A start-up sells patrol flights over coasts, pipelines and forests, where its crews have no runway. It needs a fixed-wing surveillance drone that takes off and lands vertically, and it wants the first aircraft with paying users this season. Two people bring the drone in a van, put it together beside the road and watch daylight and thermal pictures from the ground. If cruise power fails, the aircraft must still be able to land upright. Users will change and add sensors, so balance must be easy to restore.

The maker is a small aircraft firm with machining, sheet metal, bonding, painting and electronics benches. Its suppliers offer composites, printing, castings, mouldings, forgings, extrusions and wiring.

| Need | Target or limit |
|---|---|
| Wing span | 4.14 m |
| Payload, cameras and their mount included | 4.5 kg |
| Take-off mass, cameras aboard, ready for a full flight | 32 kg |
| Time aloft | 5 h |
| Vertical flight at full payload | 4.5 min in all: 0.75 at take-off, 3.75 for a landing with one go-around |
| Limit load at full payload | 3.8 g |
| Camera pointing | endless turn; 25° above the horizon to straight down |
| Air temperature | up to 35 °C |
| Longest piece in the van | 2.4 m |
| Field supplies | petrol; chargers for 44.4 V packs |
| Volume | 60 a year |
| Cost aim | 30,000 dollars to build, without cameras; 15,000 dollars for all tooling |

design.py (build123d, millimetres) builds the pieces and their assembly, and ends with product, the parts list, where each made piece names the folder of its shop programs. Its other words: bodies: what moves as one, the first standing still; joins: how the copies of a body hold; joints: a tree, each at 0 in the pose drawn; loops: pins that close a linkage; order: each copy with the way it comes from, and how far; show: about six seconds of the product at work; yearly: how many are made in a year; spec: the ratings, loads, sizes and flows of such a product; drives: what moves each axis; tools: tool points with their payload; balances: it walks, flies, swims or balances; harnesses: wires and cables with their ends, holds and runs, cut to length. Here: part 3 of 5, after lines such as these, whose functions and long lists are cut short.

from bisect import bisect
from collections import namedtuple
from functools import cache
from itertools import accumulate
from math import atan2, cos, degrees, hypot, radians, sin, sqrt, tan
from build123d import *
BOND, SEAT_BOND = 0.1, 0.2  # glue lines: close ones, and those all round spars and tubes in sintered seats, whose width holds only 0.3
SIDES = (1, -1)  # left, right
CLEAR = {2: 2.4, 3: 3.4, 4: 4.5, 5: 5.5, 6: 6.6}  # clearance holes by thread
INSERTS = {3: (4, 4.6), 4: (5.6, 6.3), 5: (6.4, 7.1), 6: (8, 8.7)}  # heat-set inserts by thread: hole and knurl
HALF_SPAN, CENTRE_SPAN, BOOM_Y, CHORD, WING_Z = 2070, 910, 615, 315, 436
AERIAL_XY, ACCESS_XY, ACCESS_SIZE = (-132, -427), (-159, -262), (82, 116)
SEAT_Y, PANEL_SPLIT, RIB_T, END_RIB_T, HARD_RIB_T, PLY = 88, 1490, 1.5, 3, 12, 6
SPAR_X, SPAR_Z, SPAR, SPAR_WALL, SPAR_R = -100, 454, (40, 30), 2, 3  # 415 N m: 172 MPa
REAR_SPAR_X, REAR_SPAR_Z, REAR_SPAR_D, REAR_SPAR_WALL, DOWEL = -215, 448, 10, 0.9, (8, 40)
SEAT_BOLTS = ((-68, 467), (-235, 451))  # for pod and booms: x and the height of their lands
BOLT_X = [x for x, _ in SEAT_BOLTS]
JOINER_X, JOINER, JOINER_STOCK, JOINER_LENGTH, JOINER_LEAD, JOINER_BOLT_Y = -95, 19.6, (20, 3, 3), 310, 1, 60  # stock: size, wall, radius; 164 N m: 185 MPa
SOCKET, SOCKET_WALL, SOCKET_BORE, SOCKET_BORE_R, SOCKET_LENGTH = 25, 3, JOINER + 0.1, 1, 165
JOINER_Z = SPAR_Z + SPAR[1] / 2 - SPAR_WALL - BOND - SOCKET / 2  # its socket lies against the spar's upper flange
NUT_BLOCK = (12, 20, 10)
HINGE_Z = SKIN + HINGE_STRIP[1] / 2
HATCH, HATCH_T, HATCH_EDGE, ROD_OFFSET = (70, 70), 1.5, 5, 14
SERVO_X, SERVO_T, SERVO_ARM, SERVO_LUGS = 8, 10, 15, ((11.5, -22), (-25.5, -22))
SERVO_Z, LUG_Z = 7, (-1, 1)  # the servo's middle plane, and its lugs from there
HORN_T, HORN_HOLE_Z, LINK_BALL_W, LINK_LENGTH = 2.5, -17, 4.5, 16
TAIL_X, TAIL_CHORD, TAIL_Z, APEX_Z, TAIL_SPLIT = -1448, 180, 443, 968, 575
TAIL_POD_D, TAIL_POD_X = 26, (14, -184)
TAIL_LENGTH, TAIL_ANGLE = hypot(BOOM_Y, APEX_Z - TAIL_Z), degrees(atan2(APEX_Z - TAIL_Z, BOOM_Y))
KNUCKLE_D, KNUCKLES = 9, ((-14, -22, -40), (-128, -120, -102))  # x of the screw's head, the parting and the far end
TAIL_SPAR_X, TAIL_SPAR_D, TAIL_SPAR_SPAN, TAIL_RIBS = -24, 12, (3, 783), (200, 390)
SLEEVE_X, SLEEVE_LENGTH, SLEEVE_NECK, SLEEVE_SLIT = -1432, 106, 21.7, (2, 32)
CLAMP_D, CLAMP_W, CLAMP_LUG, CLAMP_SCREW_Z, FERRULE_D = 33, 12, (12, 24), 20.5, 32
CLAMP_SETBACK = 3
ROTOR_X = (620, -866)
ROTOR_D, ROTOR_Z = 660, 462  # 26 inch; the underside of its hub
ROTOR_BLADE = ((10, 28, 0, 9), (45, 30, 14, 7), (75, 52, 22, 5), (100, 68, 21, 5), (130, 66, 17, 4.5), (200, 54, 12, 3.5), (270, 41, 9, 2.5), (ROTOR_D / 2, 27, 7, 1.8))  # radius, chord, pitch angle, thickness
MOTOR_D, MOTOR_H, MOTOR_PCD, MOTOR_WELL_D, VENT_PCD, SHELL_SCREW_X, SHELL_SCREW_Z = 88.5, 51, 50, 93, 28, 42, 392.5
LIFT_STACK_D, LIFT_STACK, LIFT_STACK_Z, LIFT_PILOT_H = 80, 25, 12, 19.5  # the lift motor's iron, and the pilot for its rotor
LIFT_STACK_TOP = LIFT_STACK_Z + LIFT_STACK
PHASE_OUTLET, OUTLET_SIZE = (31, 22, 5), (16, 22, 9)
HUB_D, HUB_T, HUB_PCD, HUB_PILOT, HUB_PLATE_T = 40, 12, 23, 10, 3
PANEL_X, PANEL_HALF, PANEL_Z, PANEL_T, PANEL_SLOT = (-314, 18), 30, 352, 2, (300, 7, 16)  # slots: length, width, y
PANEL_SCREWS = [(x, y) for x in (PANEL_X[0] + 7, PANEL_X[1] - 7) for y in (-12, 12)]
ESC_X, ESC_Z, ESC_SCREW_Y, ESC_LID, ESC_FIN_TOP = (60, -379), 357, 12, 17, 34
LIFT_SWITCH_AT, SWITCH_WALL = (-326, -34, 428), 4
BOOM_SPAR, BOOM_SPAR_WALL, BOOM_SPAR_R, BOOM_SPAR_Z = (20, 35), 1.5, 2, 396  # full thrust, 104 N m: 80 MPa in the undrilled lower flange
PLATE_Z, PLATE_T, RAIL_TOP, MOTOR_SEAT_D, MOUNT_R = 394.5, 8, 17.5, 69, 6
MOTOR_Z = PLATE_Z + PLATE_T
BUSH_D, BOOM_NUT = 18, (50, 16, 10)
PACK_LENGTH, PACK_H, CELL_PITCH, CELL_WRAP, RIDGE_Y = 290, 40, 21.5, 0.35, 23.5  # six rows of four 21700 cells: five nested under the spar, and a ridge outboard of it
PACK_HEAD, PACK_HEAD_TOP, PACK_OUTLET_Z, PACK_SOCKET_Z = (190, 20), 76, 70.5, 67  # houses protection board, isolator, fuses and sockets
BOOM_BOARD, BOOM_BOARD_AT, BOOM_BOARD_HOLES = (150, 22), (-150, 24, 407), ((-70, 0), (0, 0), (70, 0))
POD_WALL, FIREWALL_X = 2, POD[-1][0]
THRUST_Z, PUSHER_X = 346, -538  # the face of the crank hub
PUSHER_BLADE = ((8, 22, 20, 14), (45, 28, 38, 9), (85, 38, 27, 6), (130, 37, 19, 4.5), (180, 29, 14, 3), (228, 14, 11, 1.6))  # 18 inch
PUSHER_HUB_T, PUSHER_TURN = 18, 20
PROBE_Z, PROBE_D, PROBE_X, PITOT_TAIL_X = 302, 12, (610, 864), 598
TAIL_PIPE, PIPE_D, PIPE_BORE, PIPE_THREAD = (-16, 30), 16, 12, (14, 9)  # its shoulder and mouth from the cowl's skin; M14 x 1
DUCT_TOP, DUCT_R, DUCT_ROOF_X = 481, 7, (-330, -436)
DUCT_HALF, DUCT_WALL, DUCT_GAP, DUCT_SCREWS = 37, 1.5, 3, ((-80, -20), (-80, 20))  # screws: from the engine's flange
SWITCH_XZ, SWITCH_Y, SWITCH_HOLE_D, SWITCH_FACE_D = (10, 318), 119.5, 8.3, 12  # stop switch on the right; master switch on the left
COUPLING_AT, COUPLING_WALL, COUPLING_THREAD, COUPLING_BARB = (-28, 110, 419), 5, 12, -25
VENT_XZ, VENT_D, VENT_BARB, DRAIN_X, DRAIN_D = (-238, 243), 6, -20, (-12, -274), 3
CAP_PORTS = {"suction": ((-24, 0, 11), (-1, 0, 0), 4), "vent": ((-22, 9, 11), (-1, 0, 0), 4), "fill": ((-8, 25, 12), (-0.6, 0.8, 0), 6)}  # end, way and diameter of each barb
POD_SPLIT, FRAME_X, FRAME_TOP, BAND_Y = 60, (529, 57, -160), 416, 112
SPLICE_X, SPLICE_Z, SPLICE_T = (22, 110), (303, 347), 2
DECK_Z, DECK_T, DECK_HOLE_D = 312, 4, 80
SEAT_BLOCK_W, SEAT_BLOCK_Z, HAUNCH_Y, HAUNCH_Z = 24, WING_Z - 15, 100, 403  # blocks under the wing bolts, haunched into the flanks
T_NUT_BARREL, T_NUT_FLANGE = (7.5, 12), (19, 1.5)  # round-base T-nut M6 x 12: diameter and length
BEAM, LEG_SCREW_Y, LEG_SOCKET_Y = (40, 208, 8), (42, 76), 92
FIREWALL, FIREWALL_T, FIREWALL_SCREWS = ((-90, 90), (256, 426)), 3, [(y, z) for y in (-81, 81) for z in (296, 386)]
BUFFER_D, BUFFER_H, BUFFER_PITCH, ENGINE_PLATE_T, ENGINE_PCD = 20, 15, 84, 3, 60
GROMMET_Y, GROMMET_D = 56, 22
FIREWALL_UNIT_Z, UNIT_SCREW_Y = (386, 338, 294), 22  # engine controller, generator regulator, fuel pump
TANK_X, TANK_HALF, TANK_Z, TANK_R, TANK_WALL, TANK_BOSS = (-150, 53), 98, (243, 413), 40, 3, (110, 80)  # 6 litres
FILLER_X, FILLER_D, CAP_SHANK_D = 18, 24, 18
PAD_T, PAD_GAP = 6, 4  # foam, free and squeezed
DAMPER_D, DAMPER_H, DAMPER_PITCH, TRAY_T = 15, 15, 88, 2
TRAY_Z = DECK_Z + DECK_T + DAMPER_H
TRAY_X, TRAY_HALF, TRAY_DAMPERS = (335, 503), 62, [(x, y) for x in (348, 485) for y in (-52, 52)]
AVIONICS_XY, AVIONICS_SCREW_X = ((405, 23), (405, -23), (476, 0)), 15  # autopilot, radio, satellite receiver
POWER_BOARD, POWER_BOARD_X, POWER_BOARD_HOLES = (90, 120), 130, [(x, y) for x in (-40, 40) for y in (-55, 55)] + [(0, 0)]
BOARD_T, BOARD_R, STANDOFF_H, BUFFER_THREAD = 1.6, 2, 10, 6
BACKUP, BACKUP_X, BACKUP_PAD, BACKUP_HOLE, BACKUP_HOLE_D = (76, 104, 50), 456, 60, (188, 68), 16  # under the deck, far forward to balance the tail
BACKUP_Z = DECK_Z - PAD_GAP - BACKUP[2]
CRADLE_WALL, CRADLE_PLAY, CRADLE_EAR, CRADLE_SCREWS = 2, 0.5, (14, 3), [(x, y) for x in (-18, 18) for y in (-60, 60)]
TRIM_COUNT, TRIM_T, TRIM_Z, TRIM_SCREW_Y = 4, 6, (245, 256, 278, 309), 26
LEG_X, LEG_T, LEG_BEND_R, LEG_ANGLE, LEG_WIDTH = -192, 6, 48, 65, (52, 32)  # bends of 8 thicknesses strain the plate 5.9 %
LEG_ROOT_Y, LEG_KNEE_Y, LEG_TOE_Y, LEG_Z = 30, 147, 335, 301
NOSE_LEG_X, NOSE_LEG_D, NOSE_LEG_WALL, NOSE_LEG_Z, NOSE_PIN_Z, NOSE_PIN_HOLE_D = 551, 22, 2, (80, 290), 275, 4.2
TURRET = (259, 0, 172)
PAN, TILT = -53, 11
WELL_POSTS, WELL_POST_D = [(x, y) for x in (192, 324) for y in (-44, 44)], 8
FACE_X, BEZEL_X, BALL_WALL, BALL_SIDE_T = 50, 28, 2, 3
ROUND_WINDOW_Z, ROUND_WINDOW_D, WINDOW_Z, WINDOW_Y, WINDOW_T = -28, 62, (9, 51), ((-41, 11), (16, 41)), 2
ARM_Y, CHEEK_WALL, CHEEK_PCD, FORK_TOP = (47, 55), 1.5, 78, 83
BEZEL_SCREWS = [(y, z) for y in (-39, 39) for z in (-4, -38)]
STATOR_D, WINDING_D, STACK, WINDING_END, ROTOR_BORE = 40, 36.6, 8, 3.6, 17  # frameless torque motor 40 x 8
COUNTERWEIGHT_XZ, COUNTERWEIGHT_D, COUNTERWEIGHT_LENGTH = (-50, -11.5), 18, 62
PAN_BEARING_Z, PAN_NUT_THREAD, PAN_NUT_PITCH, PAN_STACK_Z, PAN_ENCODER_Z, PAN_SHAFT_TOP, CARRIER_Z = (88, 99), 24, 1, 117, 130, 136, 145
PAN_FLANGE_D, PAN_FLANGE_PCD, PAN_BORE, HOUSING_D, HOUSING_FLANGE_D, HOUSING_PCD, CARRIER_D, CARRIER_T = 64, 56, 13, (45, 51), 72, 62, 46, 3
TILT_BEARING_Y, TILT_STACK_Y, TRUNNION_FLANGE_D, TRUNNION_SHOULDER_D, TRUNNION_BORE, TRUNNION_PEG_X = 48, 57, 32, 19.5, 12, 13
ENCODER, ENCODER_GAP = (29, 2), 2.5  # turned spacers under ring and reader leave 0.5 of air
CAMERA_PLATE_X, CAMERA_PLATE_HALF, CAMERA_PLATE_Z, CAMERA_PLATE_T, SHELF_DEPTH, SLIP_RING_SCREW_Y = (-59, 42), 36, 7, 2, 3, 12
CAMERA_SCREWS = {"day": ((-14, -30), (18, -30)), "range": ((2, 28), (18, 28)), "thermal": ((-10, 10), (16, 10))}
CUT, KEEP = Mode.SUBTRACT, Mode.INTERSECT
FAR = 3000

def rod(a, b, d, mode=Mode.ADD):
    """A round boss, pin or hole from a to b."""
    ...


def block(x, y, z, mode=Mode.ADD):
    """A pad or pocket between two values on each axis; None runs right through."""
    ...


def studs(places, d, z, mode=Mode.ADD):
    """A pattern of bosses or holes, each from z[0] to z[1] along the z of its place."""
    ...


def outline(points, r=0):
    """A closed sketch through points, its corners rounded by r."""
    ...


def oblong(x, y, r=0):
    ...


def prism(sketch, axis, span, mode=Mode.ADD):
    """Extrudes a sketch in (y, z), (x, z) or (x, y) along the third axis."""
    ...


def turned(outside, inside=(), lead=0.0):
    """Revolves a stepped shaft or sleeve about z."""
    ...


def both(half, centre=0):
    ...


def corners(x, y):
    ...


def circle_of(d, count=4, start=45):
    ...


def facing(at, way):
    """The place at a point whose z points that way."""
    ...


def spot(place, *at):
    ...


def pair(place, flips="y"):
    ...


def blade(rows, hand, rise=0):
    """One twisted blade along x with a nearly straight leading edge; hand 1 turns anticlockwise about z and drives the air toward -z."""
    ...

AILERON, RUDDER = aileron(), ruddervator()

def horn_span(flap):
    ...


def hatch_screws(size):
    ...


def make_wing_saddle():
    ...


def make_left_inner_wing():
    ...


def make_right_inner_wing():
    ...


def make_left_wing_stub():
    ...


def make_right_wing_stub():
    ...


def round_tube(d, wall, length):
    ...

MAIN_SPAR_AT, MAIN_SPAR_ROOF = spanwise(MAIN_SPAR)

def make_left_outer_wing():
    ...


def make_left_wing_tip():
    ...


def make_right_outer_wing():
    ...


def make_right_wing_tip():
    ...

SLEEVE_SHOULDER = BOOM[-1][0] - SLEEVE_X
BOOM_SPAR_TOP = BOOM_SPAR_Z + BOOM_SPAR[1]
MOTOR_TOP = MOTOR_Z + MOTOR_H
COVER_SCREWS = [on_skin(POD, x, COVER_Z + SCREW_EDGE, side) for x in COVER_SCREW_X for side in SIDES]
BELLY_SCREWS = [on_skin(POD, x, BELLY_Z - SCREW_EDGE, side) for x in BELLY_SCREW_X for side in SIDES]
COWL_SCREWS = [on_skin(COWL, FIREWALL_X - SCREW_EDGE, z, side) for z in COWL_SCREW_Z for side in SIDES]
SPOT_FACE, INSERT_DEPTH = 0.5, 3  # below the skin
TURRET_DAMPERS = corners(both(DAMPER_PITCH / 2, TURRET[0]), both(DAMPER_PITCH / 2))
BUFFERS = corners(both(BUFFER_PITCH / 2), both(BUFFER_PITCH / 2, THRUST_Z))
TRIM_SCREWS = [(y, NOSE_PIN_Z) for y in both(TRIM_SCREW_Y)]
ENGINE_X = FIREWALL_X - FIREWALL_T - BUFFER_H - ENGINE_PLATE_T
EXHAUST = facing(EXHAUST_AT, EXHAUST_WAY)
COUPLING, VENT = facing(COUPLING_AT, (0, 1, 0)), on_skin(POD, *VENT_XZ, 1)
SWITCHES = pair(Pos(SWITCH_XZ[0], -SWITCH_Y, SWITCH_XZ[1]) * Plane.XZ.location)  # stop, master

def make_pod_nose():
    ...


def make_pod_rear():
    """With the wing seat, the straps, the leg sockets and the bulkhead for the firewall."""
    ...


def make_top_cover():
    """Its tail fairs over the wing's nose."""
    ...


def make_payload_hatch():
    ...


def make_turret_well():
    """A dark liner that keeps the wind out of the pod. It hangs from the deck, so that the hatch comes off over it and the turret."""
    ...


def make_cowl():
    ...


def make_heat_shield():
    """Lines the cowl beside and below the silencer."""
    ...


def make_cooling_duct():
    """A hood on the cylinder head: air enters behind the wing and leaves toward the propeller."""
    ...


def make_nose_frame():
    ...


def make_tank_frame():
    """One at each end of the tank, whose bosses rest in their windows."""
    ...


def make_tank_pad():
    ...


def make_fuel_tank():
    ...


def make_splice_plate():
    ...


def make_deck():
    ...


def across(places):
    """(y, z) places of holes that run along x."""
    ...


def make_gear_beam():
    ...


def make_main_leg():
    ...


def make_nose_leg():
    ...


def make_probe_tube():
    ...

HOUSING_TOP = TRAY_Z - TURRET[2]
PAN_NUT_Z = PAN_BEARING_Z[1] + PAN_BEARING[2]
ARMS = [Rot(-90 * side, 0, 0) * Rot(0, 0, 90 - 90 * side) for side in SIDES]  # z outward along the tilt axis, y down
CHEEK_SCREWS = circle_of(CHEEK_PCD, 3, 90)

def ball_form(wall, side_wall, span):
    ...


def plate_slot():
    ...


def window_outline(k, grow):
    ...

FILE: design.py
def make_ball_bezel():
    """The camera plate is bonded into its shelf and only slides into the shell: with the ball looking down, the cameras come out with it."""
    lens = across([(0, ROUND_WINDOW_Z)])
    hood = lambda grow: oblong((WINDOW_Y[0][0] - grow, WINDOW_Y[1][1] + grow), (WINDOW_Z[0] - 6 - grow, WINDOW_Z[1] + grow), 8 + grow)
    back = FACE_X - WINDOW_T - 1.5
    with BuildPart() as bezel:
        add(ball_form(0, 0, (BEZEL_X, FACE_X)))
        prism(hood(3), "x", (BEZEL_X, FACE_X))
        studs(lens, ROUND_WINDOW_D + 6, (BEZEL_X, FACE_X))
        with BuildPart(mode=CUT):
            add(ball_form(BALL_WALL, BALL_SIDE_T, (BEZEL_X, back)))
            prism(hood(1), "x", (BEZEL_X, back))
            studs(lens, ROUND_WINDOW_D + 1, (BEZEL_X, back))
            studs(across(BEZEL_SCREWS), 9, (0, FACE_X), CUT)
            block((CAMERA_PLATE_X[1] - SHELF_DEPTH, FACE_X), None, (CAMERA_PLATE_Z - 3, CAMERA_PLATE_Z + CAMERA_PLATE_T + 1.8), CUT)
        plate_slot()
        for grow, start in ((SEAT_BOND, FACE_X - WINDOW_T), (-2, back - 1)):
            studs(lens, ROUND_WINDOW_D + 2 * grow, (start, FACE_X), CUT)
            for k in range(2):
                prism(window_outline(k, grow), "x", (start, FACE_X), CUT)
        studs(across(BEZEL_SCREWS), CLEAR[2], (0, FACE_X), CUT)
        studs(across(BEZEL_SCREWS), 5, (BEZEL_X + 3, FACE_X), CUT)
    return bezel.part


def make_camera_plate():
    with BuildPart() as plate:
        prism(oblong(CAMERA_PLATE_X, both(CAMERA_PLATE_HALF), 3), "z", (0, CAMERA_PLATE_T))
        studs([p for places in CAMERA_SCREWS.values() for p in places], CLEAR[3], (0, CAMERA_PLATE_T), CUT)
        prism(oblong((CAMERA_PLATE_X[0] + 13, -29), both(26), 4), "z", None, CUT)  # cable way
    return plate.part


# ---------------------------------------------------------------- circuit boards

BUS, ENGINE_BUS, TURRET_BUS = (("GND", f"{name}H", f"{name}L") for name in ("CAN", "ENGINE_CAN", "TURRET_CAN"))  # pins 2 to 4 of a bus plug; pin 1 is its supply or a switch line
BOOM_SIGNALS = ("STOP", "AILERON", "TAIL")
POWER_SOCKETS = {  # JST series, x, y, nets
    "J1": ("VH", -37, 35, ("GEN", "GND")),  # starter-generator
    "J2": ("VH", 37, 45, ("BAT", "GND")),  # backup battery
    "J3": ("XA", -37, 17, ("LEFT_24V", *BUS, *(f"LEFT_{net}" for net in BOOM_SIGNALS))),  # left boom
    "J4": ("XA", -37, -8, ("RIGHT_24V", *BUS, *(f"RIGHT_{net}" for net in BOOM_SIGNALS))),  # right boom
    "J5": ("XA", -37, -28, ("RUN", *ENGINE_BUS)),  # engine controller
    "J6": ("XA", -37, -43, ("ENGINE_12V", "RUN", "STOP")),  # stop switch
    "J7": ("PH", 37, -12, ("TURRET_24V", *TURRET_BUS, None)),  # turret
    "J8": ("PH", 37, 1, ("+5V", *BUS)),  # autopilot
    "J9": ("XA", 37, -28, ("RADIO_12V", *TURRET_BUS)),  # radio
    "J10": ("PH", 37, 17, ("PILOT_24V", *ENGINE_BUS, *(f"{side}_{net}" for side in ("LEFT", "RIGHT") for net in BOOM_SIGNALS[1:]))),  # autopilot's second supply, servo outputs
    "J11": ("XA", -37, 46, ("MASTER", "GND")),  # master switch
    "J12": ("ZH", 37, 33, ("MASTER", *ENGINE_BUS)),  # backup battery's isolator and gauge; a series of its own, so that its lead and the autopilot's can't be swapped
}
BOOM_SOCKETS = {
    "J1": ("XA", -11, 0, ("+24V", *BUS, *BOOM_SIGNALS)),  # trunk
    "J2": ("XA", -25, 0, ("+7V4", "GND", "AILERON")),
    "J3": ("XA", -41, 0, ("+7V4", "GND", "TAIL")),
    "J4": ("PH", 59, 0, ("STOP", *BUS)),  # front speed controller
    "J5": ("PH", -59, 0, ("STOP", *BUS)),  # rear speed controller
}


def bare_board(size, holes, d):
    with BuildPart() as board:
        prism(oblong(both(size[0] / 2), both(size[1] / 2), BOARD_R), "z", (0, BOARD_T))
        studs(holes, d, (0, BOARD_T), CUT)
    return board.part


def make_power_board():
    return bare_board(POWER_BOARD, POWER_BOARD_HOLES, 3.2)


def make_boom_board():
    return bare_board(BOOM_BOARD, BOOM_BOARD_HOLES, 2.7)


# ---------------------------------------------------------------- bought parts, to their catalogue sizes

HEADS = {"ISO4762": {2: (3.8, 2, 1.5), 3: (5.5, 3, 2.5), 4: (7, 4, 3), 5: (8.5, 5, 4)}, "ISO10642": {5: (11.2, 3.1, 3)}, "TAPPING": {2.2: (4.2, 1.8, 1.4)},
         "ISO7380": {3: (5.7, 1.65, 2), 4: (7.6, 2.2, 2.5), 5: (9.5, 2.75, 3), 6: (10.5, 3.3, 4)}}  # across, high, key


def named_sizes(name):
    return [float(v) for v in name.split()[1].lstrip("M").split("x")]


@cache
def make_fastener(name):
    kind, (d, length) = name.split()[0], named_sizes(name)
    with BuildPart() as part:
        if kind == "INSERT":
            turned([(INSERTS[d][0], -length, 0)], [(d, -length, 0)])
        elif kind == "ISO4026":
            turned([(d, -length, 0)], lead=0.12 * d)
            prism(outline(circle_of(d / 2 / cos(radians(30)), 6)), "z", (-0.4 * d, 0), CUT)
        else:
            wide, high, key = HEADS[kind][d]
            r = wide / 2
            head = {"ISO4762": [(d / 2, 0), (r, 0), (r, 0.9 * high), (0.9 * r, high)], "ISO10642": [(d / 2, -high), (r, 0)]}.get(kind, [(d / 2, 0), (r, 0), (r, 0.2 * high), (0.8 * r, 0.6 * high), (0.5 * r, high)])
            revolve(Plane.XZ.location * outline([(0, -length), (0.4 * d, -length), (d / 2, 0.1 * d - length), *head, (0, head[-1][1])]), Axis.Z)
            prism(outline(circle_of(key / cos(radians(30)), 6)), "z", (head[-1][1] - 0.55 * high, head[-1][1]), CUT)
    return part.part


def ring(outside, inside, length):
    return round_tube(outside, (outside - inside) / 2, length)


def make_dowel():
    with BuildPart() as pin:
        turned([(DOWEL[0], 0, DOWEL[1])], lead=0.8)
    return pin.part


def make_inner_ring(size):
    return ring(size[0] + 0.32 * (size[1] - size[0]), size[0], size[2])


def make_outer_ring(size):
    return ring(size[1], size[0] + 0.32 * (size[1] - size[0]) + 0.1, size[2])


def make_servo_case():
    """The output axis is y; y = 0 is the plane of the pushrod."""
    with BuildPart() as case:
        prism(oblong((-22, 8), both(SERVO_T / 2), 1), "y", (-41, -8))
        for x, y in SERVO_LUGS:
            block(both(3.6, x), both(4, y), LUG_Z)
        studs(SERVO_LUGS, CLEAR[2], both(2), CUT)
        rod((0, -14, 0), (0, -8, 0), 5.06, CUT)
    return case.part


def make_servo_arm():
    face = -LINK_BALL_W / 2
    with BuildPart() as arm:
        prism(outline([(-4, -4.2), (SERVO_ARM + 2.6, -2.5), (SERVO_ARM + 2.6, 2.5), (-4, 4.2)], 2.2), "y", (face - HORN_T, face))
        rod((0, -13.9, 0), (0, face - HORN_T, 0), 5)
        rod((SERVO_ARM, 0, 0), (SERVO_ARM, -8, 0), 2, CUT)
    return arm.part


COUPLING_SCREW, THROTTLE_FLAT = Pos(0, 1, 0) * Rot(0, 90, 0), 1.4


def make_servo_coupling():
    with BuildPart() as coupling:
        rod((0, -13.9, 0), (0, -7, 0), 5)
        rod((0, -7, 0), (0, 4, 0), 9)
        rod((0, -2, 0), (0, 4, 0), 4.03, CUT)
        studs([COUPLING_SCREW], 3, (0, 5), CUT)
    return coupling.part


def make_link_eye():
    with BuildPart() as eye:
        studs([(0, 0)], 7.4, both(1.5))
        rod((3.2, 0, 0), (LINK_LENGTH, 0, 0), 4.4)
        rod((8, 0, 0), (LINK_LENGTH, 0, 0), 3, CUT)
        Sphere(2.75, mode=CUT)
    return eye.part


def make_link_ball():
    with BuildPart() as ball:
        Sphere(2.7)
        block(None, None, both(LINK_BALL_W / 2), KEEP)
        studs([(0, 0)], 2.1, both(3), CUT)
    return ball.part


def make_pushrod(flap):
    with BuildPart() as bar:
        turned([(3, -flap.rod, 0)], lead=0.3)
    return bar.part


def make_lift_stator():
    with BuildPart() as stator:
        turned([(68, 0, 8), (36, 8, LIFT_STACK_Z), (LIFT_STACK_D, LIFT_STACK_Z, LIFT_STACK_TOP)], [(15.06, 0, LIFT_STACK_TOP)])
        block((PHASE_OUTLET[0] - OUTLET_SIZE[0], PHASE_OUTLET[0]), both(OUTLET_SIZE[1] / 2, PHASE_OUTLET[1]), (0, OUTLET_SIZE[2]))  # lead outlet
        studs(circle_of(MOTOR_PCD), 4, (0, 7), CUT)
    return stator.part


def make_lift_bell():
    rim, ceiling, top = LIFT_STACK_Z - 1, LIFT_STACK_TOP + 3, LIFT_STACK_TOP + 8
    with BuildPart() as bell:
        turned([(MOTOR_D, rim, top), (HUB_D - 2, top, MOTOR_H), (HUB_PILOT - 0.05, MOTOR_H, MOTOR_H + LIFT_PILOT_H)], lead=0.8)
        studs([(0, 0)], LIFT_STACK_D + 1, (rim, ceiling), CUT)
        studs([(0, 0)], 15, (1, ceiling))
        studs(circle_of(60, 8), 15, (ceiling - 1, top + 1), CUT)
        studs(circle_of(HUB_PCD), 4, (MOTOR_H - 8, MOTOR_H), CUT)
    return bell.part


def propeller(rows, hand, hub, rise=0):
    with BuildPart() as prop:
        studs([(0, 0)], HUB_D, hub)
        for turn in (0, 180):
            add(Pos(0, 0, sum(hub) / 2) * Rot(0, 0, turn) * blade(rows, hand, rise))
        studs([(0, 0)], HUB_PILOT, hub, CUT)
        studs(circle_of(HUB_PCD), 4.2, hub, CUT)
    return prop.part


def make_lift_rotor(hand):
    return propeller(ROTOR_BLADE, hand, (0, HUB_T), 4)


def make_pusher():
    return propeller(PUSHER_BLADE, 1, (-PUSHER_HUB_T, 0))


def make_speed_controller():
    with BuildPart() as unit:
        prism(oblong(both(17), (4, ESC_LID), 1), "x", (-15, 55))
        block(both(5), both(17), (0, 7))
        studs([(0, y) for y in both(ESC_SCREW_Y)], 3, (0, 6), CUT)
        for k in range(-4, 5):
            block((0, 55), both(0.5, 3.8 * k), (ESC_LID, ESC_FIN_TOP))
    return unit.part


def make_lift_pack():
    """A row of cells in each corner and one between them; the sixth is the ridge, whose head has an outlet at each end."""
    r, flank = CELL_PITCH / 2 + CELL_WRAP, CELL_PITCH * cos(radians(30))
    upper_z = r + CELL_PITCH
    ridge_z = upper_z + sqrt(CELL_PITCH**2 - (RIDGE_Y - flank) ** 2)
    with BuildPart() as pack:
        with BuildSketch(Plane.YZ):
            add(oblong(both(flank + r), (0, upper_z + r), r))
            add(oblong((0, flank + r), (upper_z, ridge_z)))
            with Locations((RIDGE_Y, ridge_z)):
                Circle(r)
            add(oblong(both(RIDGE_Y - r), (PACK_H, PACK_HEAD_TOP), 4), mode=CUT)  # groove for the spar and its cable ties
        extrude(amount=PACK_LENGTH / 2, both=True)
        block(both(PACK_HEAD[0] / 2), both(PACK_HEAD[1] / 2, RIDGE_Y), (ridge_z, PACK_HEAD_TOP))
        block(both(14), both(PACK_HEAD[1] / 2, RIDGE_Y), (PACK_SOCKET_Z, PACK_HEAD_TOP), CUT)  # sunk socket for the switch
    return pack.part


CYLINDER_X, THROTTLE_Y, THROTTLE_SERVO_Z, EXHAUST_SCREWS = -100, 48, 24, ((-117, 41), (-83, 41))
THROTTLE_SERVO = Pos(CYLINDER_X, THROTTLE_Y, THROTTLE_SERVO_Z) * Rot(-90, 0, 0)


def make_engine():
    """From the mounting flange aft: generator, crankcase with upright cylinder and throttle body, bearing nose."""
    x, top = CYLINDER_X, DUCT_TOP - DUCT_WALL - THRUST_Z
    lugs = [THROTTLE_SERVO * Pos(*p) for p in SERVO_LUGS]
    with BuildPart() as engine:
        for d, a, b in ((76, 0, -32), (58, -32, -135), (38, -135, -195)):
            rod((a, 0, 0), (b, 0, 0), d)
        studs([(x, 0)], 42, (15, 108))
        for z in range(58, 108, 6):
            prism(oblong(both(30, x), both(30), 10), "z", (z, z + 2))
        rod((x, 0, 104), (x - 52, 0, 113), 16)  # plug cap
        studs(DUCT_SCREWS, 8, (107, top))
        studs(DUCT_SCREWS, 3, (top - 8, top), CUT)
        block(both(23, x), (-15, -29), (30, 52))
        for u, z in EXHAUST_SCREWS:
            rod((u, -29, z), (u, -20, z), 5, CUT)
        rod((x, 20, 0), (x, 62, 0), 30)
        rod((x, 62, 0), (x, 84, 0), 40)  # air filter
        rod((x + 10, 40, 0), (x + 32, 40, 0), 10)  # injector
        block((x - 30, x + 16), (38.5, 42.5), (10, 52))
        studs(lugs, 6, (LUG_Z[0], -6))
        studs(lugs, 2, (LUG_Z[0], -8), CUT)
        rod((x, 31, 0), (x, 84, 0), 18, CUT)
        studs([(x, THROTTLE_Y)], 4.06, (-13, 20), CUT)
        rod((-60, 0, 0), (-195, 0, 0), 12.06, CUT)
        studs(across(circle_of(ENGINE_PCD, start=0)), 5, (-10, 0), CUT)
    return engine.part


def make_crank():
    face = PUSHER_X - ENGINE_X
    with BuildPart() as crank:
        for d, a, b in ((12, -60.1, -196), (HUB_D - 4, -196, face), (HUB_PILOT - 0.05, face, face - PUSHER_HUB_T - 2)):
            rod((a, 0, 0), (b, 0, 0), d)
        studs(across(circle_of(HUB_PCD, start=45 + PUSHER_TURN)), 4, (face, face + 11), CUT)
    return crank.part


def make_throttle_valve():
    with BuildPart() as valve:
        studs([(0, 0)], 4, (-12.9, THROTTLE_SERVO_Z + 2))
        rod((0, -0.5, 0), (0, 0.5, 0), 17.4)
        block((THROTTLE_FLAT, 3), None, (THROTTLE_SERVO_Z - 4.5, FAR), CUT)
    return valve.part


SILENCER_OUTLET = Pos(-ENGINE_X, 0, -THRUST_Z) * EXHAUST * Pos(0, 0, TAIL_PIPE[0])


def make_silencer():
    x, (thread, depth) = CYLINDER_X, PIPE_THREAD
    with BuildLine() as elbow:
        FilletPolyline((x + 50, -56, -48), spot(SILENCER_OUTLET, 0, 0, -26), spot(SILENCER_OUTLET, 0, 0, -depth), radius=11)
    start = Plane(elbow.line @ 0, z_dir=elbow.line % 0)
    with BuildPart() as silencer:
        rod((x + 66, -56, -45), (x - 40, -56, -45), 46)
        fillet(silencer.edges().filter_by(GeomType.CIRCLE), 6)
        prism(oblong(both(11, x), (-49, -33), 5), "z", (-40, 50))
        block(both(23, x), (-29, -34), (30, 52))
        studs([SILENCER_OUTLET], PIPE_D + 2, (-depth - 3, 0))
        for d, mode in ((PIPE_BORE + 3, Mode.ADD), (PIPE_BORE, CUT)):
            sweep(Face(Wire.make_circle(d / 2, start)), elbow.line, mode=mode)
        studs([SILENCER_OUTLET], thread, (-depth - 1, 0), CUT)
        for u, z in EXHAUST_SCREWS:
            rod((u, -28, z), (u, -35, z), CLEAR[5], CUT)
    return silencer.part


def make_tail_pipe():
    """Screwed in through the cowl, with 8 mm of air round it; it blows outward and aft."""
    (thread, depth), length = PIPE_THREAD, TAIL_PIPE[1] - TAIL_PIPE[0]
    with BuildPart() as pipe:
        turned([(thread, -depth, 0), (PIPE_D, 0, length)], [(PIPE_BORE, -depth, length)], 0.3)
        for side in SIDES:
            block((side * 7, side * PIPE_D), None, (length - 10, length), CUT)  # spanner flats
    return pipe.part


def make_buffer(d, height, thread):
    with BuildPart() as buffer:
        turned([(d, 0, height)])
        for span in ((0, BUFFER_THREAD), (height - BUFFER_THREAD, height)):
            studs([(0, 0)], thread, span, CUT)
    return buffer.part


def make_grommet():
    with BuildPart() as grommet:
        turned([(GROMMET_D + 3, -1.5, 0), (GROMMET_D, 0, FIREWALL_T), (GROMMET_D + 3, FIREWALL_T, FIREWALL_T + 1.5)], [(GROMMET_D - 4, -1.5, FIREWALL_T + 1.5)])
    return grommet.part


# Cased units: size, half the pitch of their two M3 holes, and the sockets on their lids as (x, y)
UNITS = {"Engine controller": ((62, 42, 24), UNIT_SCREW_Y, {"feed": (-20, 10), "pump": (-20, -10), "loom": (4, 10), "throttle": (4, -10), "link": (-8, -10)}),
         "Generator regulator": ((62, 42, 26), UNIT_SCREW_Y, {"out": (18, 0), "phases": (-10, 0), "link": (4, 8)}),
         "Fuel pump": ((62, 34, 36), UNIT_SCREW_Y, {"power": (-20, 0), "in": (-2, 0), "out": (14, 0)}),
         "Autopilot": ((80, 42, 20), AVIONICS_SCREW_X, {"bus": (-30, 0), "servos": (-18, 6), "link": (-6, -10), "gnss": (4, -8), "pitot": (28, 10), "static": (28, -2)}),
         "Data radio": ((80, 42, 18), AVIONICS_SCREW_X, {"bus": (-30, 0), "video": (-8, 0), "link": (3, 8), "aerial": (20, -8)}),
         "Satellite receiver": ((44, 44, 16), AVIONICS_SCREW_X, {"bus": (-14, 0)})}
SOCKET_H = 2


def make_unit(name):
    (length, width, height), pitch, sockets = UNITS[name]
    with BuildPart() as unit:
        prism(oblong(both(length / 2), both(width / 2), 4), "z", (0, height))
        chamfer(unit.edges().group_by(Axis.Z)[-1], 1)
        for x, y in sockets.values():
            prism(oblong(both(4, x), both(5.5, y), 1.5), "z", (height, height + SOCKET_H))
        studs([(x, 0) for x in both(pitch)], 3, (0, 7), CUT)
    return unit.part


def make_backup_battery():
    with BuildPart() as pack:
        prism(oblong(both(BACKUP[1] / 2), (0, BACKUP[2]), 3), "x", both(BACKUP[0] / 2))
    return pack.part


def make_tank_grommet():
    """Drawn free; between filler and cap its wall is squeezed by a fifth."""
    with BuildPart() as grommet:
        turned([(FILLER_D + 3, -TANK_WALL - 2, -TANK_WALL), (FILLER_D + 0.7, -TANK_WALL, 0), (FILLER_D + 6, 0, 2)], [(CAP_SHANK_D - 0.7, -TANK_WALL - 2, 2)])
    return grommet.part


def make_tank_cap():
    """A barbed bung with three hose barbs: to a pickup pipe that ends in a felt filter, to a float valve, and from the filler."""
    depth = TANK_Z[1] - TANK_Z[0] - TANK_WALL - 3
    risers = {"suction": ((0, 0), -depth), "vent": ((-5.5, 2), -10), "fill": ((3, 5), -10)}
    with BuildPart() as cap:
        turned([(14, -depth, 20 - depth), (5, 20 - depth, -10), (CAP_SHANK_D + 1.2, -10, -5), (CAP_SHANK_D, -5, 2), (36, 2, 18)], lead=0.8)
        for name, (at, way, d) in CAP_PORTS.items():
            (x, y), foot = risers[name]
            root = Vector(at) - Vector(way) * 12
            rod(root, at, d)
            rod(root - Vector(way), at, d - 1.5, CUT)
            rod(root, (x, y, at[2]), d - 1.8, CUT)
            studs([(x, y)], d / 2 + 1, (foot, at[2] + 3), CUT)
    return cap.part


def make_fuel_coupling():
    """Shut until the fuelling nozzle is pushed in; its poppet isn't drawn"""
    with BuildPart() as coupling:
        turned([(6, COUPLING_BARB, -13), (COUPLING_THREAD, -13, 0), (18, 0, 5)], [(4.5, COUPLING_BARB, -6), (8, -6, 5)], 0.3)
    return coupling.part


def make_vent_outlet():
    with BuildPart() as outlet:
        turned([(4, VENT_BARB, -11), (VENT_D, -11, 0), (10, 0, 1.5), (5, 1.5, 8)], [(2.5, VENT_BARB, 8)], 0.3)
    return outlet.part


def make_switch(knob=3):
    with BuildPart() as switch:
        turned([(7.5, -20, -13), (8, -13, 0), (11, 0, 1.5), (7, 1.5, knob)])
    return switch.part


def make_nut(thread, across_flats, height):
    with BuildPart() as nut:
        prism(outline(circle_of(across_flats / cos(radians(30)), 6)), "z", (0, height))
        studs([(0, 0)], thread, (0, height), CUT)
    return nut.part


def make_seat_insert():
    """A T-nut, bonded in from below: the pod hangs on its flange."""
    (barrel_d, length), (flange_d, flange_t) = T_NUT_BARREL, T_NUT_FLANGE
    with BuildPart() as nut:
        turned([(flange_d, -flange_t, 0), (barrel_d, 0, length)], [(6, -flange_t, length)])
    return nut.part


def make_aerial():
    with BuildPart() as aerial:
        revolve(Plane.XZ.location * outline([(0, -6), (3, -6), (3, 0), (11, 0), (11, 4), (8, 6), (8, 20), (3.5, 24), (3.5, 96), (2, 98), (0, 98)]), Axis.Z)
    return aerial.part


def make_pitot_head():
    """Its two capillaries run back through the probe tube."""
    with BuildPart() as head:
        revolve(Plane.XZ.location * outline([(0, -15), (4.95, -15), (4.95, 0), (6, 0), (6, 12), (4.5, 19), (2, 24), (1, 24), (1, 0), (0, 0)]), Axis.Z)
        studs([(0, y) for y in both(2.5)], 2, (PITOT_TAIL_X - PROBE_X[1], -15))
    return head.part


def make_nose_foot():
    with BuildPart() as foot:
        turned([(NOSE_LEG_D, -7, 0), (NOSE_LEG_D - 2 * NOSE_LEG_WALL + 0.8, 0, 14)], lead=0.7)
    return foot.part


def make_torque_stator():
    with BuildPart() as stator:
        turned([(WINDING_D, -WINDING_END, 0), (STATOR_D, 0, STACK), (WINDING_D, STACK, STACK + WINDING_END)], [(25.5, -WINDING_END, STACK + WINDING_END)])
    return stator.part


def make_ring_drive():
    """A servo drive on a ring-shaped board, with the encoder's reader under it and a notch for the motor's leads."""
    with BuildPart() as drive:
        turned([(STATOR_D, 0, 1.6), (34, 1.6, 3)], [(20, 0, 3)])
        block((13.5, 21), both(4), None, CUT)
    return drive.part


def make_pan_nut():
    with BuildPart() as nut:
        turned([(28.5, 0, 1), (32, 1, 5)], [(PAN_NUT_THREAD, 0, 5)])
        studs(circle_of(32), 3, (1, 5), CUT)
    return nut.part


def make_slip_ring():
    with BuildPart() as capsule:
        studs([(0, 0)], 12.4, (-10, 4))
        prism(oblong(both(7), both(16), 5), "z", (0, 2))
        studs([(0, y) for y in both(SLIP_RING_SCREW_Y)], CLEAR[3], (0, 2), CUT)
        studs([(0, 0)], 6.06, (-10, 0), CUT)
    return capsule.part


def make_slip_ring_rotor():
    with BuildPart() as rotor:
        turned([(PAN_BORE - 0.05, -20, -12), (6, -12, -0.1)])
    return rotor.part


def camera(name, x, y, z, lens_d, lens_z):
    face = CAMERA_PLATE_Z + (CAMERA_PLATE_T if z[0] > 0 else 0)
    with BuildPart() as unit:
        prism(oblong(y, z, 6), "x", x)
        rod((x[1], sum(y) / 2, lens_z), (FACE_X - 5, sum(y) / 2, lens_z), lens_d)
        studs(CAMERA_SCREWS[name], 3, both(5, face), CUT)
    return unit.part


def make_day_camera():
    return camera("day", (-24, 27), (-37, 5), (9, 50), 36, 30)


def make_rangefinder():
    return camera("range", (-6, 27), (17, 38), (9, 48), 18, 30)


def make_thermal_camera():
    return camera("thermal", (-18, 26), (-20, 20), (-48, 7), 54, ROUND_WINDOW_Z)


def make_window(k):
    with BuildPart() as window:
        prism(window_outline(k, 0), "x", (FACE_X - WINDOW_T, FACE_X))
    return window.part


def make_round_window():
    with BuildPart() as window:
        studs(across([(0, ROUND_WINDOW_Z)]), ROUND_WINDOW_D, (FACE_X - WINDOW_T, FACE_X))
    return window.part


# ---------------------------------------------------------------- where each copy sits; the left side comes first

UP, DOWN, FORE, AFT = (0, 0, 1), (0, 0, -1), (1, 0, 0), (-1, 0, 0)
HERE, OVER, ALONG_X, ALONG_Y = Location(), Rot(180, 0, 0), Rot(0, 90, 0), Rot(-90, 0, 0)
HALVES = [Rot(0, 0, 90 - 90 * side) for side in SIDES]
BOOMS = [Pos(0, side * BOOM_Y, 0) for side in SIDES]
MOTORS = [boom * Pos(x, 0, 0) * Rot(0, 0, turn) for boom in BOOMS for x, turn in zip(ROTOR_X, (180, 0))]  # x toward the spar
ESCS = [boom * Pos(x, 0, ESC_Z) * Rot(0, 0, turn) for boom in BOOMS for x, turn in zip(ESC_X, (0, 180))]
BOOM_BOARDS = [Pos(BOOM_BOARD_AT[0], side * (BOOM_Y - BOOM_BOARD_AT[1]), BOOM_BOARD_AT[2]) for side in SIDES]
SLEEVES = [boom * Pos(SLEEVE_X, 0, TAIL_Z) * Plane.YZ.location for boom in BOOMS]
TAIL = Pos(TAIL_X, -BOOM_Y, TAIL_Z) * Rot(TAIL_ANGLE, 0, 0)  # the right panel
ENGINE = Pos(ENGINE_X, 0, THRUST_Z)
PUSHER = Pos(PUSHER_X, 0, THRUST_Z) * Plane.YZ.location * Rot(0, 0, PUSHER_TURN)
BASE = Pos(*TURRET)
FORK = BASE * Rot(0, 0, PAN)
BALL = FORK * Rot(0, TILT, 0)
LIFT_SWITCHES = pair(BOOMS[0] * Pos(LIFT_SWITCH_AT) * Plane.XZ.location)
JOINERS = [Pos(JOINER_X, 0, JOINER_Z) * half * Pos(0, CENTRE_SPAN, 0) for half in HALVES]
DECK_TOP = DECK_Z + DECK_T


def tails(place=HERE, flips="y"):
    return pair(TAIL * place, flips)[::-1]


def surfaces(place, flips="y"):
    """A place, given for a flap, on both ailerons and both ruddervators."""
    return pair(AILERON.at * place(AILERON), flips) + tails(RUDDER.at * place(RUDDER), flips)


def servo_place(flap):
    return Pos(flap.hatch[0] + SERVO_X, flap.hatch[1] + ROD_OFFSET, SERVO_Z)


def link_place(flap, end):
    """The ball link at the servo (0) or at the horn (1): z along the hinge, x toward the other link."""
    eyes = [spot(servo_place(flap), 0, 0, -SERVO_ARM), Vector(0, flap.hatch[1] + ROD_OFFSET, HORN_HOLE_Z)]
    return Plane(eyes[end], eyes[1 - end] - eyes[end], (0, 1, 0)).location


def pushrod_place(flap):
    between = (link_place(flap, 0).position - link_place(flap, 1).position).length
    return link_place(flap, 0) * Pos((between + flap.rod) / 2, 0, 0) * ALONG_X


def links(shift=HERE):
    return [p for ends in zip(*(surfaces(lambda flap: link_place(flap, end) * shift) for end in (0, 1))) for p in ends]


def spread(frames, points, z=0, turn=HERE):
    return [frame * Pos(*p, z) * turn for frame in frames for p in points]


def on_frame(points, x, way):
    return [facing((x, y, z), way) for y, z in points]


AT = {
    **dict.fromkeys(("Pod nose", "Pod rear", "Top cover", "Payload hatch", "Turret well", "Cowl", "Heat shield", "Cooling duct", "Fuel tank", "Wing saddle", "Left inner wing", "Right inner wing",
                     "Left wing stub", "Right wing stub", "Left outer wing", "Right outer wing", "Left wing tip", "Right wing tip"), [HERE]),
    "Nose frame": [Pos(FRAME_X[0], 0, 0)],
    "Tank frame": [Pos(x, 0, 0) for x in FRAME_X[1:]],
    "Tank pad": [Pos(x, 0, 0) for x in (FRAME_X[1] - PAD_T, FRAME_X[2] + PLY)],
    **dict.fromkeys(("Tank grommet", "Tank cap"), [Pos(FILLER_X, 0, TANK_Z[1])]),
    "Splice plate": pair(Pos(0, BAND_Y - SPLICE_T / 2, 0)),
    "Seat insert": [Pos(x, side * SEAT_Y, SEAT_BLOCK_Z) for side in SIDES for x in BOLT_X],
    "Deck": [Pos(0, 0, DECK_Z)],
    "Gear beam": [Pos(LEG_X, 0, LEG_Z - BEAM[2] / 2)],
    "Main leg": [Pos(LEG_X, 0, 0) * half for half in HALVES],
    "Nose leg": [Pos(NOSE_LEG_X, 0, 0)],
    "Nose foot": [Pos(NOSE_LEG_X, 0, NOSE_LEG_Z[0])],
    "Probe tube": [Pos(PROBE_X[0], 0, PROBE_Z) * ALONG_X],
    "Pitot head": [Pos(PROBE_X[1], 0, PROBE_Z) * ALONG_X],
    "Stop switch": SWITCHES[:1],
    "Master switch": SWITCHES[1:],
    "Lift switch": LIFT_SWITCHES,
    "Switch nut": spread(SWITCHES, [(0, 0)], BAND_Y - SWITCH_Y, OVER),
    "Lift switch nut": spread(LIFT_SWITCHES, [(0, 0)], -SWITCH_WALL, OVER),
    "Fuel coupling": [COUPLING],
    "Coupling nut": [COUPLING * Pos(0, 0, -COUPLING_WALL) * OVER],
    "Vent outlet": [VENT],
    "Damper": spread([HERE], TURRET_DAMPERS + TRAY_DAMPERS, DECK_TOP),
    "Turret plate": [Pos(TURRET[0], 0, TRAY_Z)],
    "Avionics tray": [Pos(0, 0, TRAY_Z)],
    **{name: [Pos(*xy, TRAY_Z + TRAY_T)] for name, xy in zip(("Autopilot", "Data radio", "Satellite receiver"), AVIONICS_XY)},
    "Backup battery": [Pos(BACKUP_X, 0, BACKUP_Z)],
    "Battery pad": [Pos(BACKUP_X, 0, DECK_Z - PAD_T)],
    "Battery cradle": [Pos(BACKUP_X, 0, 0)],
    "Trim weight": [Pos(FRAME_X[0] - TRIM_T * (k + 1), 0, 0) for k in range(TRIM_COUNT)],
    "Standoff": spread([Pos(POWER_BOARD_X, 0, 0)], POWER_BOARD_HOLES, DECK_TOP) + spread([Pos(BACKUP_X, 0, 0)], CRADLE_SCREWS, DECK_Z, OVER),
    "Power board": [Pos(POWER_BOARD_X, 0, DECK_TOP + STANDOFF_H)],
    # power module
    "Firewall": [Pos(FIREWALL_X - FIREWALL_T, 0, 0)],
    "Grommet": on_frame([(side * GROMMET_Y, THRUST_Z) for side in SIDES], FIREWALL_X, AFT),
    **{name: [Pos(FIREWALL_X, 0, z) * Plane.YZ.location] for name, z in zip(("Engine controller", "Generator regulator", "Fuel pump"), FIREWALL_UNIT_Z)},
    "Engine buffer": on_frame(BUFFERS, FIREWALL_X - FIREWALL_T, AFT),
    **dict.fromkeys(("Engine plate", "Engine", "Crank", "Silencer"), [ENGINE]),

    "Throttle valve": [ENGINE * Pos(CYLINDER_X, THROTTLE_Y, 0)],
    "Tail pipe": [ENGINE * SILENCER_OUTLET],
    **dict.fromkeys(("Throttle servo", "Throttle coupling"), [ENGINE * THROTTLE_SERVO]),
    "Pusher": [PUSHER],
    # wing
    "Centre spar": [Pos(SPAR_X, 0, SPAR_Z)],
    "Centre rear spar": [Pos(REAR_SPAR_X, -CENTRE_SPAN, REAR_SPAR_Z) * ALONG_Y],
    "Seat rib": [Pos(0, side * y, 0) for side in SIDES for y in (SEAT_Y, BOOM_Y)],
    "Access panel": [Pos(*ACCESS_XY, WING_Z)],
    "Aerial": [Pos(*AERIAL_XY, WING_Z) * OVER],
    "Wing joiner": JOINERS,
    "Joiner socket": [joiner * half for joiner in JOINERS for half in HALVES[::-1]],  # inner, outer
    "Joiner nut": [Pos(JOINER_X, side * y, JOINER_Z + JOINER_STOCK[0] / 2 - JOINER_STOCK[1] - NUT_BLOCK[2] / 2) for side in SIDES for y in both(JOINER_BOLT_Y, CENTRE_SPAN)],
    "Root rib": pair(Pos(0, CENTRE_SPAN + PLY / 2, 0)),
    "Panel main spar": pair(MAIN_SPAR_AT, "z"),
    "Dowel": pair(Pos(REAR_SPAR_X, CENTRE_SPAN + 10 - DOWEL[1], REAR_SPAR_Z) * ALONG_Y),
    **{f"{side} {half} aileron": [place] for side, place in zip(("Left", "Right"), pair(AILERON.at)) for half in ("inner", "outer")},
    "Aileron hinge": pair(AILERON.at * Pos(0, 0, HINGE_Z), "z"),
    # tail
    **{f"{side} lower tail": [place] for side, place in zip(("Left", "Right"), tails())},
    **{f"{side} upper tail": [place] for side, place in zip(("Left", "Right"), tails(flips="z"))},
    **{f"{side} {half} ruddervator": [place] for side, place in zip(("Left", "Right"), tails(RUDDER.at)) for half in ("lower", "upper")},
    "Ruddervator hinge": tails(RUDDER.at * Pos(0, 0, HINGE_Z), "z"),
    "Tail spar": tails(Pos(TAIL_SPAR_X, TAIL_SPAR_SPAN[0], 0) * ALONG_Y),
    "Tail stub": [place * Pos(TAIL_POD_X[0], 0, 0) * ALONG_X for place in tails(flips="z")],
    # linkages
    "Servo hatch": surfaces(lambda flap: Pos(*flap.hatch))[::3],
    "Mirrored servo hatch": surfaces(lambda flap: Pos(*flap.hatch))[1:3],
    "Servo": surfaces(servo_place, "z"),
    "Servo arm": surfaces(lambda flap: servo_place(flap) * ALONG_X, "z"),
    **dict.fromkeys(("Link eye", "Link ball"), links()),
    "Lock nut": links(Pos(LINK_LENGTH, 0, 0) * ALONG_X),
    "Aileron pushrod": surfaces(pushrod_place)[:2],
    "Ruddervator pushrod": surfaces(pushrod_place)[2:],
    "Horn": surfaces(lambda flap: Pos(0, sum(horn_span(flap)) / 2, 0) * Plane.XZ.location, "z"),
    # booms; diagonal rotors turn the same way, so that their torques cancel
    **dict.fromkeys(("Boom cap", "Front boom", "Rear boom", "Boom cone", "Tail tube"), BOOMS),
    "Middle boom": BOOMS[:1],
    "Mirrored middle boom": BOOMS[1:],
    "Boom spar": spread(BOOMS, [(0, 0)], BOOM_SPAR_Z + BOOM_SPAR[1] / 2),
    "Boom bush": spread(BOOMS, [(x, 0) for x in BOLT_X], BOOM_SPAR_TOP),
    "Boom nut": spread(BOOMS, [(x, 0) for x in BOLT_X], BOOM_SPAR_TOP - BOOM_SPAR_WALL - BOOM_NUT[2] / 2),
    "Front motor plate": spread(MOTORS[::2], [(0, 0)], PLATE_Z),
    "Rear motor plate": spread(MOTORS[1::2], [(0, 0)], PLATE_Z),
    **dict.fromkeys(("Lift stator", "Lift bell"), spread(MOTORS, [(0, 0)], MOTOR_Z)),
    "Rotor spacer": spread(MOTORS, [(0, 0)], MOTOR_TOP),
    "Anticlockwise rotor": spread(MOTORS[::3], [(0, 0)], ROTOR_Z),
    "Clockwise rotor": spread(MOTORS[1:3], [(0, 0)], ROTOR_Z),
    "Hub plate": spread(MOTORS, [(0, 0)], ROTOR_Z + HUB_T) + [PUSHER * Pos(0, 0, -PUSHER_HUB_T) * OVER],
    "Speed controller": ESCS,
    "Boom board": BOOM_BOARDS,
    "Battery panel": spread(BOOMS, [(0, 0)], PANEL_Z),
    "Lift pack": [boom * Pos(sum(PANEL_X) / 2, 0, PANEL_Z + PANEL_T) * half for boom, half in zip(BOOMS, HALVES)],
    "Tail sleeve": SLEEVES,
    "Tail clamp": spread(SLEEVES, [(0, 0)], CLAMP_SETBACK),
    "Ferrule": spread(SLEEVES, [(0, 0)], SLEEVE_SHOULDER - CLAMP_W),
    # turret
    **dict.fromkeys(("Pan housing", "Pan spacer", "Pan reader spacer"), [BASE]),
    "Tilt reader spacer": [FORK * ARMS[1]],
    **dict.fromkeys(("Pan shaft", "Turret fork"), [FORK]),
    **dict.fromkeys(("Pan inner ring", "Pan outer ring"), [BASE * Pos(0, 0, z) for z in PAN_BEARING_Z]),
    "Pan nut": [FORK * Pos(0, 0, PAN_NUT_Z)],
    **dict.fromkeys(("Torque stator", "Torque rotor"), [BASE * Pos(0, 0, PAN_STACK_Z), FORK * ARMS[0] * Pos(0, 0, TILT_STACK_Y)]),
    "Encoder ring": [BASE * Pos(0, 0, PAN_ENCODER_Z), FORK * ARMS[1] * Pos(0, 0, TILT_STACK_Y)],
    "Ring drive": [BASE * Pos(0, 0, PAN_ENCODER_Z + ENCODER_GAP), FORK * ARMS[1] * Pos(0, 0, TILT_STACK_Y + ENCODER_GAP)],
    "Slip ring carrier": [BASE * Pos(0, 0, CARRIER_Z)],
    **dict.fromkeys(("Slip ring", "Slip ring rotor"), [BASE * Pos(0, 0, CARRIER_Z + CARRIER_T)]),
    **dict.fromkeys(("Tilt inner ring", "Tilt outer ring"), [FORK * arm * Pos(0, 0, TILT_BEARING_Y) for arm in ARMS]),
    **dict.fromkeys(("Tilt housing", "Turret cheek"), [FORK * arm for arm in ARMS]),
    **dict.fromkeys(("Trunnion", "Tilt spacer"), [BALL * arm for arm in ARMS]),
    **dict.fromkeys(("Ball shell", "Ball bezel", "Day camera", "Rangefinder", "Thermal camera", "Day window", "Range window", "Thermal window"), [BALL]),
    "Counterweight": [BALL * Pos(COUNTERWEIGHT_XZ[0], 0, COUNTERWEIGHT_XZ[1]) * ALONG_Y],
    "Camera plate": [BALL * Pos(0, 0, CAMERA_PLATE_Z)],
}

SKIN_SCREWS = COVER_SCREWS + BELLY_SCREWS + COWL_SCREWS
FASTENERS = {  # every machine screw is set with medium thread locker
    "Skin screw": ("ISO7380 M3x8", spread(SKIN_SCREWS, [(0, 0)], -SPOT_FACE)),
    "Skin insert": ("INSERT M3x5", spread(SKIN_SCREWS, [(0, 0)], -INSERT_DEPTH)),
    "Leg screw": ("ISO4762 M5x14", spread(AT["Main leg"], [(0, y) for y in LEG_SCREW_Y], LEG_Z + LEG_T)),
    "Nose leg screw": ("ISO4762 M4x16", [facing((FRAME_X[0], 0, NOSE_PIN_Z), AFT)]),
    "Nose leg insert": ("INSERT M4x4", [facing((FRAME_X[0] + PLY, 0, NOSE_PIN_Z), AFT)]),
    "Trim screw": ("ISO4762 M5x40", on_frame(TRIM_SCREWS, FRAME_X[0] - TRIM_COUNT * TRIM_T, AFT)),
    "Trim insert": ("INSERT M5x8", on_frame(TRIM_SCREWS, FRAME_X[0] + PLY, AFT)),
    "Cradle screw": ("ISO7380 M3x8", spread(AT["Battery cradle"], CRADLE_SCREWS, DECK_Z - STANDOFF_H - CRADLE_EAR[1], OVER)),
    "Well screw": ("TAPPING 2.2x9.5", spread([HERE], WELL_POSTS, DECK_TOP)),
    "Deck damper screw": ("ISO7380 M4x8", spread([HERE], TURRET_DAMPERS + TRAY_DAMPERS, DECK_Z, OVER)),
    "Tray screw": ("ISO7380 M4x6", spread([HERE], TURRET_DAMPERS + TRAY_DAMPERS, TRAY_Z + TRAY_T)),
    "Avionics screw": ("ISO7380 M3x8", spread([Pos(*xy) for xy in AVIONICS_XY], [(x, 0) for x in both(AVIONICS_SCREW_X)], TRAY_Z, OVER)),
    "Standoff screw": ("ISO7380 M3x8", spread(AT["Standoff"], [(0, 0)], -DECK_T, OVER)),
    "Board screw": ("ISO7380 M3x6", spread(AT["Power board"], POWER_BOARD_HOLES, BOARD_T)),
    "Firewall screw": ("ISO4762 M5x10", on_frame(FIREWALL_SCREWS, FIREWALL_X - FIREWALL_T, AFT)),
    "Firewall insert": ("INSERT M5x8", on_frame(FIREWALL_SCREWS, FIREWALL_X, AFT)),
    "Unit screw": ("ISO7380 M3x8", on_frame(corners(both(UNIT_SCREW_Y), FIREWALL_UNIT_Z), FIREWALL_X - FIREWALL_T, AFT)),
    "Buffer screw": ("ISO7380 M5x8", on_frame(BUFFERS, FIREWALL_X, FORE) + on_frame(BUFFERS, ENGINE_X, AFT)),
    "Engine screw": ("ISO4762 M5x12", on_frame([(y, THRUST_Z + z) for y, z in circle_of(ENGINE_PCD, start=0)], ENGINE_X + ENGINE_PLATE_T, FORE)),
    "Silencer screw": ("ISO4762 M5x12", [ENGINE * facing((x, -34, z), (0, -1, 0)) for x, z in EXHAUST_SCREWS]),
    "Throttle screw": ("ISO4762 M2x8", spread(AT["Throttle servo"], SERVO_LUGS, LUG_Z[1])),
    "Coupling screw": ("ISO4026 M3x3", [ENGINE * THROTTLE_SERVO * COUPLING_SCREW * Pos(0, 0, THROTTLE_FLAT + 3)]),
    "Duct screw": ("ISO7380 M3x8", spread([Pos(ENGINE_X, 0, 0)], DUCT_SCREWS, DUCT_TOP)),
    "Pusher screw": ("ISO4762 M4x30", spread(AT["Hub plate"][4:], circle_of(HUB_PCD), HUB_PLATE_T)),
    "Front seat bolt": ("ISO7380 M6x50", pair(Pos(SEAT_BOLTS[0][0], SEAT_Y, SEAT_BOLTS[0][1]))),
    "Rear seat bolt": ("ISO7380 M6x35", pair(Pos(SEAT_BOLTS[1][0], SEAT_Y, SEAT_BOLTS[1][1]))),
    "Joiner bolt": ("ISO7380 M5x16", [Pos(JOINER_X, side * y, z) for side in SIDES for y, z in zip(both(JOINER_BOLT_Y, CENTRE_SPAN), (SPAR_Z + SPAR[1] / 2, JOINER_Z + SOCKET / 2))]),
    "Aerial insert": ("INSERT M6x6", AT["Aerial"]),
    "Access screw": ("TAPPING 2.2x6.5", spread(AT["Access panel"], hatch_screws(ACCESS_SIZE), 0, OVER)),
    "Hatch screw": ("TAPPING 2.2x6.5", spread(surfaces(lambda flap: Pos(*flap.hatch)), hatch_screws(HATCH), 0, OVER)),
    "Servo screw": ("TAPPING 2.2x6.5", [p for lugs in zip(*(surfaces(lambda flap: servo_place(flap) * Pos(*lug, LUG_Z[1])) for lug in SERVO_LUGS)) for p in lugs]),
    "Link screw": ("ISO4762 M2x8", links(Pos(0, 0, LINK_BALL_W / 2))),
    "Apex screw": ("ISO4762 M3x12", [facing(spot(TAIL, head, TAIL_LENGTH, 0), (head - parting, 0, 0)) for head, parting, _ in KNUCKLES]),
    "Apex insert": ("INSERT M3x5", [facing(spot(TAIL, parting, TAIL_LENGTH, 0), (head - parting, 0, 0)) for head, parting, _ in KNUCKLES]),
    "Boom bolt": ("ISO7380 M6x50", pair(Pos(SEAT_BOLTS[0][0], BOOM_Y, SEAT_BOLTS[0][1]))),
    "Rear boom bolt": ("ISO7380 M6x35", pair(Pos(SEAT_BOLTS[1][0], BOOM_Y, SEAT_BOLTS[1][1]))),
    "Shell screw": ("ISO7380 M3x8", spread(MOTORS, [(x, 0) for x in both(SHELL_SCREW_X)], SHELL_SCREW_Z, OVER)),
    "Motor screw": ("ISO7380 M4x14", spread(MOTORS, circle_of(MOTOR_PCD), PLATE_Z, OVER)),
    "Rotor screw": ("ISO4762 M4x30", spread(AT["Hub plate"][:4], circle_of(HUB_PCD), HUB_PLATE_T)),
    "Controller screw": ("ISO7380 M3x8", spread(BOOMS, corners(ESC_X, both(ESC_SCREW_Y)), PANEL_Z + PANEL_T, OVER)),
    "Boom board screw": ("TAPPING 2.2x6.5", spread(BOOM_BOARDS, BOOM_BOARD_HOLES, BOARD_T)),
    "Panel screw": ("ISO7380 M3x6", spread(BOOMS, PANEL_SCREWS, PANEL_Z, OVER)),
    "Panel insert": ("INSERT M3x4", spread(BOOMS, PANEL_SCREWS, PANEL_Z + PANEL_T, OVER)),
    "Clamp screw": ("ISO4762 M3x12", spread(AT["Tail clamp"], [(CLAMP_LUG[0] / 2, CLAMP_SCREW_Z)], CLAMP_W / 2, ALONG_X)),
    "Housing screw": ("ISO7380 M4x8", spread([BASE], circle_of(HOUSING_PCD), HOUSING_TOP + TRAY_T)),
    "Fork screw": ("ISO7380 M3x8", spread([FORK], circle_of(PAN_FLANGE_PCD), FORK_TOP + 3)),
    "Fork insert": ("INSERT M3x5", spread([FORK], circle_of(PAN_FLANGE_PCD), FORK_TOP)),
    "Slip ring screw": ("ISO7380 M3x5", spread(AT["Slip ring"], [(0, y) for y in both(SLIP_RING_SCREW_Y)], 2)),
    "Cheek screw": ("TAPPING 2.2x6.5", spread(AT["Turret cheek"], CHEEK_SCREWS, ARM_Y[1] + 2)),
    "Bezel screw": ("TAPPING 2.2x9.5", [BALL * facing((BEZEL_X + 3, y, z), FORE) for y, z in BEZEL_SCREWS]),
    "Camera screw": ("ISO7380 M3x6", spread(AT["Camera plate"], CAMERA_SCREWS["thermal"], CAMERA_PLATE_T) + spread(AT["Camera plate"], CAMERA_SCREWS["day"] + CAMERA_SCREWS["range"], 0, OVER)),
}
AT.update({name: places for name, (_, places) in FASTENERS.items()})


def placed(name, piece):
    return [place * piece for place in AT[name]]


def fitted(name):
    return placed(name, make_fastener(FASTENERS[name][0]))


if __name__ == "__main__":
    assembly = Compound(children=[
        *placed("Pod nose", make_pod_nose()),  # Pod nose
        *placed("Pod rear", make_pod_rear()),  # Pod rear
        *placed("Top cover", make_top_cover()),  # Top cover
        *placed("Payload hatch", make_payload_hatch()),  # Payload hatch
        *placed("Turret well", make_turret_well()),  # Turret well
        *placed("Cowl", make_cowl()),  # Cowl
        *placed("Heat shield", make_heat_shield()),  # Heat shield
        *placed("Cooling duct", make_cooling_duct()),  # Cooling duct
        *placed("Fuel tank", make_fuel_tank()),  # Fuel tank
        *placed("Wing saddle", make_wing_saddle()),  # Wing saddle
        *placed("Left inner wing", make_left_inner_wing()),  # Left inner wing
        *placed("Right inner wing", make_right_inner_wing()),  # Right inner wing
        *placed("Left wing stub", make_left_wing_stub()),  # Left wing stub
        *placed("Right wing stub", make_right_wing_stub()),  # Right wing stub
        *placed("Left outer wing", make_left_outer_wing()),  # Left outer wing
        *placed("Right outer wing", make_right_outer_wing()),  # Right outer wing
        *placed("Left wing tip", make_left_wing_tip()),  # Left wing tip
        *placed("Right wing tip", make_right_wing_tip()),  # Right wing tip
        *placed("Nose frame", make_nose_frame()),  # Nose frame
        *placed("Tank frame", make_tank_frame()),  # Tank frame
        *placed("Tank pad", make_tank_pad()),  # Tank pad
        *placed("Tank grommet", make_tank_grommet()),  # Tank grommet
        *placed("Tank cap", make_tank_cap()),  # Tank cap
        *placed("Splice plate", make_splice_plate()),  # Splice plate
        *placed("Deck", make_deck()),  # Deck
        *placed("Gear beam", make_gear_beam()),  # Gear beam
        *placed("Main leg", make_main_leg()),  # Main leg
        *placed("Nose leg", make_nose_leg()),  # Nose leg
        *placed("Nose foot", make_nose_foot()),  # Nose foot
        *placed("Probe tube", make_probe_tube()),  # Probe tube
